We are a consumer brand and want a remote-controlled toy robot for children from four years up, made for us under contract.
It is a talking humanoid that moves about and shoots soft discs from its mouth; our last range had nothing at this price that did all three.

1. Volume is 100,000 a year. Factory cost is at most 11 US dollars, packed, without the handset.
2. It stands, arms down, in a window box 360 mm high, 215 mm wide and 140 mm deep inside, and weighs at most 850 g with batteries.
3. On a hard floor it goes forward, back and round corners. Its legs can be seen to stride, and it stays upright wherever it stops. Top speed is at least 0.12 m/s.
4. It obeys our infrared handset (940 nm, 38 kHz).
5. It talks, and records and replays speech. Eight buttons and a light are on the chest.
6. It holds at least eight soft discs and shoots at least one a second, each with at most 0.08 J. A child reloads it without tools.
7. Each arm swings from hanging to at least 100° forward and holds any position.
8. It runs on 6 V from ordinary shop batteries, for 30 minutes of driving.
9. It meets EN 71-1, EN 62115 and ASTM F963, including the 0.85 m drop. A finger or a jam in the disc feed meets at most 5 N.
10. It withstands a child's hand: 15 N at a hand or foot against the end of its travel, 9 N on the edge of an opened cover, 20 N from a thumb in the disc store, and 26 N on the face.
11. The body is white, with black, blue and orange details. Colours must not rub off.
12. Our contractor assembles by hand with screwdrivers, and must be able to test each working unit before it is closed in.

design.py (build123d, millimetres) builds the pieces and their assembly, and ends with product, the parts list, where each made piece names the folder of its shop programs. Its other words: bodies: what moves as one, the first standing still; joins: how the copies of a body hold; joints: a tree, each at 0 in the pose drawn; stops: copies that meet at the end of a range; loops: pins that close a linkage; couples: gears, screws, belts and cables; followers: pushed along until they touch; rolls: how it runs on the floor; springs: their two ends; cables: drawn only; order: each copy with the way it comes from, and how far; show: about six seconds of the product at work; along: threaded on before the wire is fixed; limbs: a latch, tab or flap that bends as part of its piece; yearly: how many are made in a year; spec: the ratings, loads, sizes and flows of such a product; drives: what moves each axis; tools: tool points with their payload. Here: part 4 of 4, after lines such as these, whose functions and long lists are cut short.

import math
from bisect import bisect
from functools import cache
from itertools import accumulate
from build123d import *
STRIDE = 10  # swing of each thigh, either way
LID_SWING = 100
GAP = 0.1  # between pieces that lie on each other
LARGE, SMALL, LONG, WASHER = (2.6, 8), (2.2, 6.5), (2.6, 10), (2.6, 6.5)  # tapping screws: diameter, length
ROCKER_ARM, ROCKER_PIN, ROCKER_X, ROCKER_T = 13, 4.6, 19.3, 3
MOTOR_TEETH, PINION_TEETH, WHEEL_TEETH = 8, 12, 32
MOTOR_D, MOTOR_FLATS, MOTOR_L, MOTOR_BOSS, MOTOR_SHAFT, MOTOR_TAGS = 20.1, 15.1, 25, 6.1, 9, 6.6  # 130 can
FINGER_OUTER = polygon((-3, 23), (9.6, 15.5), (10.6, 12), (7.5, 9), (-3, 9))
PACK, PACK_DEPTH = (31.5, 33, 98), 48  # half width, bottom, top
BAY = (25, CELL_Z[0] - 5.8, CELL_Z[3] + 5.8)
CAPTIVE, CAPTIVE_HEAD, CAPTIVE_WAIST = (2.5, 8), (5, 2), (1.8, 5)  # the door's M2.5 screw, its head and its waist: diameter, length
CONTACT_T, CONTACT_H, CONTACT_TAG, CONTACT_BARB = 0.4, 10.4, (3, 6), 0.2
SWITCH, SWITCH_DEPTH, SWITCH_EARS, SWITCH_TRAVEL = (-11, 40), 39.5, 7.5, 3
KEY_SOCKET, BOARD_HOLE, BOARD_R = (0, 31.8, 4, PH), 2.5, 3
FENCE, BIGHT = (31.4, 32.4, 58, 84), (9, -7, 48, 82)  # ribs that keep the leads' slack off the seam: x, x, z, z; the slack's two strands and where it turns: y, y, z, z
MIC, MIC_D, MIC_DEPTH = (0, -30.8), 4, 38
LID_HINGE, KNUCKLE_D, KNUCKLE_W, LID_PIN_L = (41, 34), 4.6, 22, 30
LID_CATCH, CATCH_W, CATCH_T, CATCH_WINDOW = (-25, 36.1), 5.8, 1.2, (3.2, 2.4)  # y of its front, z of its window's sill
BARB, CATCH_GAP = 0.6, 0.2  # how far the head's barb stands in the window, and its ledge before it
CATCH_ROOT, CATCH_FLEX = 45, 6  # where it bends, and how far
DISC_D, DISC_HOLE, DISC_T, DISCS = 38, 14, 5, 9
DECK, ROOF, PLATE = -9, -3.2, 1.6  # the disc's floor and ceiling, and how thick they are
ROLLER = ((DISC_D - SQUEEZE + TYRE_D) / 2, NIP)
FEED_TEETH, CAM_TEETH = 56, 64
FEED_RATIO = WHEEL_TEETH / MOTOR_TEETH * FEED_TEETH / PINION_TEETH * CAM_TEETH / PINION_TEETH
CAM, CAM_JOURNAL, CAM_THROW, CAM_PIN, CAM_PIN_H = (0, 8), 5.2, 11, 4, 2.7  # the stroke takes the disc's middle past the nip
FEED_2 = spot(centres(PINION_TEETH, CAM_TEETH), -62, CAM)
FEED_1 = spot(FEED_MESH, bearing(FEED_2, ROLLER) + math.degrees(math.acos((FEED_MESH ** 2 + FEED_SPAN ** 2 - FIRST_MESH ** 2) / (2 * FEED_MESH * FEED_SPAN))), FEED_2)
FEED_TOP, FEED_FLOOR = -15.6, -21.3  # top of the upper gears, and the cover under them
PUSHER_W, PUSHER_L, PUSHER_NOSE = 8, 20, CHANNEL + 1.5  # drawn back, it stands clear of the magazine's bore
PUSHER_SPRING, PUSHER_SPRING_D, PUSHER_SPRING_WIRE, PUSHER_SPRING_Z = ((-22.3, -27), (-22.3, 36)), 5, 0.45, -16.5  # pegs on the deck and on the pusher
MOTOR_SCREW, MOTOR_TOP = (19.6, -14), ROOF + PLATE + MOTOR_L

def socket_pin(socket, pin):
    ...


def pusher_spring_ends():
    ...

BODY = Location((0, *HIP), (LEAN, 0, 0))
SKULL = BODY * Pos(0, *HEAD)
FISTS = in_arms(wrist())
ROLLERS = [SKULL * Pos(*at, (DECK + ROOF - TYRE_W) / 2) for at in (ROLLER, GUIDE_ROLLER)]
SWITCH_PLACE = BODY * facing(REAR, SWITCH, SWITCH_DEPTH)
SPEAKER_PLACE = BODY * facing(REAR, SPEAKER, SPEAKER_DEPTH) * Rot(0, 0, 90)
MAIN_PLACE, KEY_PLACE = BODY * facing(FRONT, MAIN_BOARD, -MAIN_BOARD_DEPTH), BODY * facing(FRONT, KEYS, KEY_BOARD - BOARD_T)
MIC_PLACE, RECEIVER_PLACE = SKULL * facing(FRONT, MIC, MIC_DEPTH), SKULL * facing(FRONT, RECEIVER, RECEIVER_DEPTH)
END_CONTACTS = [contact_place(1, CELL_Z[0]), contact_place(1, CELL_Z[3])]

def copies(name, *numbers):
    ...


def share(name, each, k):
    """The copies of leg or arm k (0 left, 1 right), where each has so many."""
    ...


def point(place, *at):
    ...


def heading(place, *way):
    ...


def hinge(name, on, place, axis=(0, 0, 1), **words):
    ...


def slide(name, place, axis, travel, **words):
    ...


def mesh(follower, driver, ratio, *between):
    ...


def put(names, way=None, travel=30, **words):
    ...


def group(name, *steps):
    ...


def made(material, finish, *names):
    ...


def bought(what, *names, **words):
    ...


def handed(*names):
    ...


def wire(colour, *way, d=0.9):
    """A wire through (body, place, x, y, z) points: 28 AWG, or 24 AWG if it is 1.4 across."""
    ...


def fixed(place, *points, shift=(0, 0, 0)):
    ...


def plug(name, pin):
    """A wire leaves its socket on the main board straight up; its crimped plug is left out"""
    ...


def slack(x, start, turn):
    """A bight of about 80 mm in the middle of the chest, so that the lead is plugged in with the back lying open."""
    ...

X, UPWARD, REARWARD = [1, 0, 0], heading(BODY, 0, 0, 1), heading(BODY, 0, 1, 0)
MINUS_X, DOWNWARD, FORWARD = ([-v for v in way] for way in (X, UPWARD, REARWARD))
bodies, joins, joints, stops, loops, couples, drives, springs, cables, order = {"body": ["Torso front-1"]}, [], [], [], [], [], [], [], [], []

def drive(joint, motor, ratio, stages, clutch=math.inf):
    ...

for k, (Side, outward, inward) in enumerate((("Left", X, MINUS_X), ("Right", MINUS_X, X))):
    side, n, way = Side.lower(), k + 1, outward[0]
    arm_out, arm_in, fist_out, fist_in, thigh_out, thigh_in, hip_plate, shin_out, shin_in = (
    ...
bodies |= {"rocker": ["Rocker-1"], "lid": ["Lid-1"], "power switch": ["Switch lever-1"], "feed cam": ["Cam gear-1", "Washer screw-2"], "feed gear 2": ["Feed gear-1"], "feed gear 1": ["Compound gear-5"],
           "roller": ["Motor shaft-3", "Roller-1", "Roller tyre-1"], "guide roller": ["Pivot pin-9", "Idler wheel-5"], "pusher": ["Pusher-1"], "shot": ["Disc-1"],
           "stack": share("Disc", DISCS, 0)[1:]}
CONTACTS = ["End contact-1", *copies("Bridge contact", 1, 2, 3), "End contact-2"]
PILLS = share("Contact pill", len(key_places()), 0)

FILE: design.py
joins += [["Belt front-1", "Torso front-1", "glue"], ["Belt rear-1", "Torso rear-1", "glue"], ["Chest arc-1", "Torso front-1", "glue"],
          ["Microphone-1", "Head front-1", "glue"], ["Infrared receiver-1", "Visor-1", "glue"],
          ["Lid pin-1", "Head rear-1", "press"], ["Motor-3", "Magazine-1", "press"], ["Roller-1", "Motor shaft-3", "press"], ["Roller tyre-1", "Roller-1", "press"], ["Idler wheel-5", "Pivot pin-9", "press"],
          ["Door insert-1", "Torso rear-1", "press"], *([copy, "Feed cover-1", "press"] for copy in copies("Pivot pin", 7, 8)), *(["Contact mat-1", copy, "overmould"] for copy in PILLS),
          *([copy, "Torso rear-1", "press"] for copy in CONTACTS), *([f"Cell spring-{i}", CONTACTS[i], "solder"] for i in (1, 2, 3, 4)),
          *([f"Disc-{i + 1}", f"Disc-{i}", "rests"] for i in range(2, DISCS))]
joints += [hinge("rocker", "body", BODY * Pos(0, -ROCKER_ARM, 0), (0, 1, 0)),
           hinge("lid", "body", SKULL * Pos(0, *LID_HINGE), MINUS_X, range=[0, LID_SWING], holds_by="hand", after={"lid catch": CATCH_FLEX}),  # the barb's ramp bends the catch as the lip is lifted
           slide("power switch", SWITCH_PLACE, X, SWITCH_TRAVEL),
           *(hinge(name, "body", SKULL * Pos(*at, FEED_TOP)) for name, at in (("feed cam", CAM), ("feed gear 2", FEED_2), ("feed gear 1", FEED_1))),
           hinge("roller", "body", ROLLERS[0]), hinge("guide roller", "body", ROLLERS[1]),
           slide("pusher", SKULL * Pos(0, PUSHER_NOSE, DECK), (0, -1, 0), 2 * CAM_THROW),
           slide("shot", SKULL * Pos(0, 0, DECK + DISC_T / 2), (0, -1, 0), 110, comes_out=True),
           slide("stack", SKULL, (0, 0, 1), 60, comes_out=True, lifts_off=True, after={"lid catch": CATCH_FLEX, "lid": LID_SWING})]
couples += [mesh("feed gear 2", "feed cam", CAM_TEETH / PINION_TEETH, "Feed gear-1", "Cam gear-1"),
            mesh("feed gear 1", "feed gear 2", FEED_TEETH / PINION_TEETH, "Compound gear-5", "Feed gear-1"),
            mesh("roller", "feed gear 1", WHEEL_TEETH / MOTOR_TEETH, "Roller-1", "Compound gear-5")]
drives += [drive("feed cam", 3, FEED_RATIO, 3)]  # a jam holds the pusher against its spring, and the cam turns on
springs += [{"copy": "Pusher spring-1", **{end: [body, point(SKULL, *at, PUSHER_SPRING_Z)] for end, body, at in zip(("from", "to"), ("body", "pusher"), pusher_spring_ends())}}]
order += [
    group("roller", put("Roller-1"), put("Roller tyre-1", UPWARD)),
    group("magazine", put("Magazine-1"), put(["Motor-3", "Motor shaft-3"], UPWARD, 60), put("Motor clamp-1", UPWARD), put("Motor screw-1", UPWARD), put("@roller", DOWNWARD)),
    group("guide roller", put("Pivot pin-9"), put("Idler wheel-5", UPWARD)),
    group("feed", put("Feed cover-1"), put(copies("Pivot pin", 7, 8), UPWARD), *(put(copy, UPWARD) for copy in ("Feed gear-1", "Cam gear-1", "Compound gear-5")), put("Washer screw-2", DOWNWARD)),
    group("launcher", put("Deck-1"), put("@guide roller", UPWARD), put("@magazine", UPWARD), put(share("Deck screw", 3, 0), UPWARD, 60), put("Pusher-1", DOWNWARD), put("Pusher spring-1", DOWNWARD),
          put("@feed", DOWNWARD), put(share("Deck screw", 3, 1), DOWNWARD)),
    group("visor", put("Visor-1"), put("Infrared receiver-1", REARWARD, 50)),
    group("face", put("Head front-1"), put("Microphone-1", REARWARD, 50), put("@visor", REARWARD, 60), put(share("Visor screw", 2, 0), REARWARD, 40)),
    group("head", put("Head rear-1"), put("@launcher", FORWARD, 60), put(share("Launcher screw", 2, 0), FORWARD, 70), put(["@left ear", "@right ear"], FORWARD, 40),
          put("@face", FORWARD, 60), put(share("Head screw", 4, 0), REARWARD, 60)),
    *(group(f"contact {i}", put(CONTACTS[i]), put(f"Cell spring-{i}", X if i % 2 else MINUS_X)) for i in (1, 2, 3, 4)),
    group("mat", put("Contact mat-1"), put(PILLS, REARWARD)),
    group("back", put("Torso rear-1"), put(["Belt rear-1", "Door insert-1"], REARWARD, 40), put([CONTACTS[0], *(f"@contact {i}" for i in (1, 2, 3, 4))], REARWARD),
          put(["Power switch-1", "Switch lever-1"], FORWARD, 60), put(share("Switch screw", 2, 0), FORWARD, 50), put("Speaker-1", FORWARD), put("Speaker clamp-1", FORWARD),
          put(share("Clamp screw", 2, 0), FORWARD), put("Main board-1", FORWARD, 40), put(share("Main board screw", 4, 0), FORWARD, 40)),
    put("Torso front-1"), put(["Chest arc-1", "Belt front-1"], FORWARD, 50),
    *(put(copy, REARWARD, 60) for copy in ("Key web-1", "@mat", "Key board-1", share("Key board screw", 3, 0), "Rocker-1", "Washer screw-1")),
    *(put(name, REARWARD, 80) for name in ("@left arm", "@right arm", "@left leg", "@right leg", "@head", "@back")),
    put(share("Torso screw", 6, 0), REARWARD, 60), put(share("Cell", 4, 0), REARWARD), put("Screw retainer-1", REARWARD),
    put("Battery door-1", turn={"at": point(BODY, 0, PACK_DEPTH, BAY[2] + 1), "axis": X, "angle": 10}, path=[heading(BODY * Rot(10, 0, 0), 0, 0, -3), heading(BODY, 0, 15, 0)]),
    put("Door screw-1", REARWARD), *(put(copy, UPWARD, 65) for copy in share("Disc", DISCS, 0)), put("Lid-1", UPWARD), put("Lid pin-1", X)]

# Rails: four AAA cells give 6 V through 24 AWG wires, the 3 A power switch, a 3 A socket, the board's polarity MOSFET and its resettable fuse: 1 A running, 3 A at most as all three motors start.
# Its regulator gives 3.3 V, 0.1 A for controller, memory, receiver, microphone and keys. The controller starts the motors one after another and times out each command.
# Each foot motor has a bridge of four MOSFETs, the launcher motor a MOSFET with a diode, the speaker an amplifier on 6 V; each has its own pair of wires and keyed socket.
# Each motor (0.28 A running, 1 A stalled) has a resettable fuse of its own, which holds 0.35 A and trips at 0.7 A.
# The receiver has three wires and the microphone two, through the neck; the key board has four: 6 V, ground, key ladder and lamps. The power switch cuts all drives.
for pin, colour in enumerate(("red", "black")):
    u = pin - 0.5
    cables += [wire(colour, *plug("launcher", pin), *slack(8 + 1.1 * u, BIGHT[3], BIGHT[2]), *fixed(BODY, (6, -2, 104), shift=(1.1 * u, 0, 0)),
                    *fixed(SKULL, (7, 3, -40), (18, -1, -33), (36, -8, -23), (45, -11, -12), (45, -12, 2), (41, -15, 14), shift=(0, -1.1 * u, 0)),
                    *fixed(SKULL, (39.4, ROLLER[1] + 2 - 8 * u, 20.5), (36.5, ROLLER[1] + 1 - 10 * u, 25.2), (ROLLER[0] + 1, ROLLER[1] - 2 * u * MOTOR_TAGS, MOTOR_TOP + 2))),
               wire(colour, *plug("microphone", pin), *slack(1.1 * u, BIGHT[3], BIGHT[2]), *fixed(BODY, (0, -3, 104), shift=(1.1 * u, 0, 0)), *fixed(SKULL, (0, 1, -41), (0, -8, -35), (0, -26, MIC[1]), shift=(1.7 * u, 0, 0)),
                    *fixed(MIC_PLACE, (1.7 * u, 0, -1.7))),
               wire(colour, *plug("speaker", pin), *fixed(BODY, (-6, 9, 38), (-9, 6, 22), shift=(1.1 * u, 0, 0)), *fixed(SPEAKER_PLACE, (3.2 * u, -11.2 - 2 * u, -10), (3.2 * u, -11.2, -4.1)))]
for pin, colour in enumerate(("yellow", "black", "red")):
    u = pin - 1
    cables += [wire(colour, *plug("receiver", pin), *slack(-8 + 1.1 * u, BIGHT[3], BIGHT[2]), *fixed(BODY, (-6, -2, 104), shift=(1.1 * u, 0, 0)),
                    *fixed(SKULL, (-7, 3, -40), (-18, -1, -33), (-35, -7, -23), (-42, -13, -10), (-40, -16, 3), (-24, -28, 11), shift=(0, 1.1 * u, 0)),
                    *fixed(RECEIVER_PLACE, (2.54 * u - 3, 1.2 * u, -13), (2.54 * u, 0, -7)))]
for pin, colour in enumerate(("red", "black", "yellow", "blue")):
    cables += [wire(colour, *plug("keys", pin), *slack(-23 + 1.3 * pin, BIGHT[3] - 16, BIGHT[2] - 4), *fixed(BODY, (-17 + 1.6 * pin, -12, 85)), *fixed(KEY_PLACE, *((*socket_pin(KEY_SOCKET, pin), h) for h in (-8, 0))))]
TAG = (0, 1 - CONTACT_TAG[1], CONTACT_T)
cables += [wire("red", *fixed(END_CONTACTS[0], TAG), *fixed(BODY, (18, 30, 54.5), (8, 29.5, 51), (-6, 28, 45)), *fixed(SWITCH_PLACE, (0, -0.8, -8)), d=1.4),
           wire("red", *plug("supply", 0), *fixed(BODY, (10, 12.5, 40.5), (8, 17.5, 35.5), (2, 25, 36.5)), *fixed(SWITCH_PLACE, (SWITCH_TRAVEL + 0.2, 0, -8)), d=1.4),
           wire("black", *plug("supply", 1), *fixed(BODY, (13, 12.5, 40.5), (12.5, 17.5, 35.5), (10, 26, 37), (8, 31.3, 46), (12, 31.5, 70), (18, 30.6, 82)), *fixed(END_CONTACTS[1], TAG), d=1.4)]

product = {
    "name": "Talking, disc-shooting toy humanoid",
    "yearly": 100000,
    "pieces": {
        **made("ABS", "white plastic", "Torso front", "Torso rear", "Battery door", "Speaker clamp", "Head front", "Head rear", "Ear cap", "Shoulder flange", "Gearbox case", "Gearbox cover",
               *handed("arm outer", "arm inner", "thigh outer", "thigh inner", "shin outer", "shin inner")),
        **made("ABS", "black plastic", "Belt front", "Belt rear", "Deck", "Magazine", "Feed cover", "Motor clamp", *handed("fist outer", "fist inner", "shoe trim", "hip plate")),
        **made("PC", "black plastic", "Visor"),  # clear resin with a black dye that passes the handset's 940 nm
        **made("ABS", "#1446d2 plastic", "Lid", "Ear ring"),
        **made("ABS", "#ff9d14 plastic", "Key web"),
        **made("SAN", "#1e5ae6 plastic", "Chest arc"),  # clear resin, tinted, through which the lamps shine
        **made("acetal (POM)", "white plastic", "Rocker", "Hip pivot", "Leg link", "Motor pinion", "Compound gear", "Last gear", "Axle gear", "Clutch hub", "Clutch collar",
               "Drive wheel", "Idler wheel", "Roller", "Feed gear", "Cam gear", "Pusher"),
        **made("TPE", "dark grey rubber", "Tyre"),
        **made("silicone", "light grey rubber", "Contact mat", "Roller tyre"),
        **made("foam", "#ff9d14 foam", "Disc"),  # EVA
        **made("cold-heading steel C10C", "nickel", "Drive axle", "Idler axle", "Pivot pin", "Lid pin", "Link pin", "Crank pin", "Anchor pin"),
        **made("steel DC01", "nickel", "End contact", "Bridge contact"),
        **made("spring steel", "nickel", "Cell spring", "Leg spring"),
        **made("stainless steel 304", "stainless steel", "Pusher spring", "Clutch spring"),
        **made("FR4", "green", "Main board", "Key board"),
        **bought("TAPPING 2.6x8", "Torso screw", "Head screw", "Arm screw", "Shin screw"),
        **bought("TAPPING 2.6x10", "Elbow screw"),
        **bought("TAPPING 2.2x6.5", "Key board screw", "Main board screw", "Clamp screw", "Switch screw", "Visor screw", "Deck screw", "Launcher screw", "Motor screw", "Thigh screw", "Gearbox screw"),
        **bought("washer-head tapping screw 2.6 x 6.5", "Washer screw", material="steel", finish="zinc steel", grams=0.7,
                 threads=[{"male": True, "d": WASHER[0], "pitch": -1.17, "from": [0, 0, 0], "to": [0, 0, -WASHER[1]]}]),
        **bought("captive pan-head screw M2.5 x 8 with a waisted shank", "Door screw", material="steel", finish="zinc steel", grams=0.45,
                 threads=[{"male": True, "d": CAPTIVE[0], "pitch": 0.45, "from": [0, 0, -CAPTIVE_WAIST[1]], "to": [0, 0, -CAPTIVE[1]]}]),
        **bought("retaining washer for M2.5 captive screws", "Screw retainer", material="stainless spring steel 301", finish="stainless steel", grams=0.07, flexible=True),
        **bought("INSERT M2.5x4", "Door insert"),
        **bought("conductive carbon pill 3.5 x 0.5 for keypads, under 100 ohm", "Contact pill", material="silicone", finish="black rubber", grams=0.006),
        **bought("small brushed DC motor 130, 6 V, 12500 rpm, knurled shaft", "Motor", material="steel", finish="zinc steel", grams=16.6),
        **bought("small brushed DC motor 130, 6 V, 12500 rpm, knurled shaft", "Motor shaft", material="steel", finish="steel", grams=0.27),
        **bought("mylar toy speaker 36 mm, 8 ohm 0.5 W", "Speaker", material="zinc steel", finish="zinc steel", grams=9),
        **bought("electret microphone 4 mm with solder pads", "Microphone", material="aluminium", finish="aluminium", grams=0.05),
        **bought("infrared receiver module 38 kHz, 3.3 V", "Infrared receiver", material="epoxy", finish="black plastic", grams=0.3),
        **bought("panel slide switch SPDT, 3 mm travel, 6 V 3 A", "Power switch", material="steel", finish="zinc steel", grams=0.9),
        **bought("panel slide switch SPDT, 3 mm travel, 6 V 3 A", "Switch lever", material="PA6", finish="black plastic", grams=0.1),
        **bought("CELL AAA", "Cell"),
        **bought("ORING 14x2", "Friction ring")},
    "bodies": bodies, "joins": joins, "joints": joints, "stops": stops, "loops": loops, "couples": couples, "drives": drives,
    "followers": [{"joint": "pusher", "between": ["Pusher-1", "Cam gear-1"], "toward": 1}],
    "limbs": [{"name": "lid catch", "of": "Lid-1", "box": [[-CATCH_W / 2 - GAP, LID_CATCH[0] - CATCH_GAP, LID_CATCH[1] - 2], [CATCH_W / 2 + GAP, LID_CATCH[0] + 2, CATCH_ROOT]],
               "at": point(SKULL, 0, LID_CATCH[0] + CATCH_T / 2, CATCH_ROOT), "axis": X, "range": [0, CATCH_FLEX]}],
    "springs": springs,
    "rolls": {"along": [0, -1, 0], "wheels": [["left wheels", "Tyre-1"], ["right wheels", "Tyre-3"], ["left idlers", "Idler wheel-1"], ["right idlers", "Idler wheel-3"]]},
    "tools": [{"on": f"{side} fist outer-1", "at": point(fist, 0, 0, -FINGER_OUTER[0][1]), "payload_kg": 0} for side, fist in zip(("Left", "Right"), FISTS)],  # shut fists, which carry nothing
    "cables": cables,
    "order": order,
    "show": [{"light": True, "seconds": 0.5},
             {"move": {"roll": 30, "left hip": -STRIDE, "right shoulder": 30}, "seconds": 0.7},
             {"move": {"roll": 70, "left hip": STRIDE, "right shoulder": -15, "left shoulder": 50}, "seconds": 0.9},
             {"move": {"roll": 130, "left hip": 0, "right shoulder": 100, "left shoulder": 0}, "seconds": 1.2},
             {"move": {"feed cam": -120, "shot": 16}, "seconds": 0.3, "steady": True},
             {"move": {"feed cam": -180, "shot": 21}, "seconds": 0.15, "steady": True},
             {"move": {"feed cam": -360, "shot": 110}, "seconds": 0.45, "steady": True},
             {"move": {"lid catch": CATCH_FLEX}, "seconds": 0.2},
             {"move": {"lid": 90, "right shoulder": 0, "roll": 0}, "seconds": 1.6}],
    "spec": {"size": [191, 121, 322], "volts": 6,
             "grams": 686,
             "loads": [{"joint": "lid", "newtons": 9}, {"joint": "left shoulder", "newtons": 15}, {"joint": "left hip", "newtons": 15},  # a child's hand against each stop, a thumb in the magazine and a knock on the face
                       {"on": "Deck-1", "newtons": 20, "way": DOWNWARD, "at": point(SKULL, 0, -10, DECK)},
                       {"on": "Visor-1", "newtons": 26, "way": REARWARD, "at": point(SKULL, 0, -48, 22)}]}}
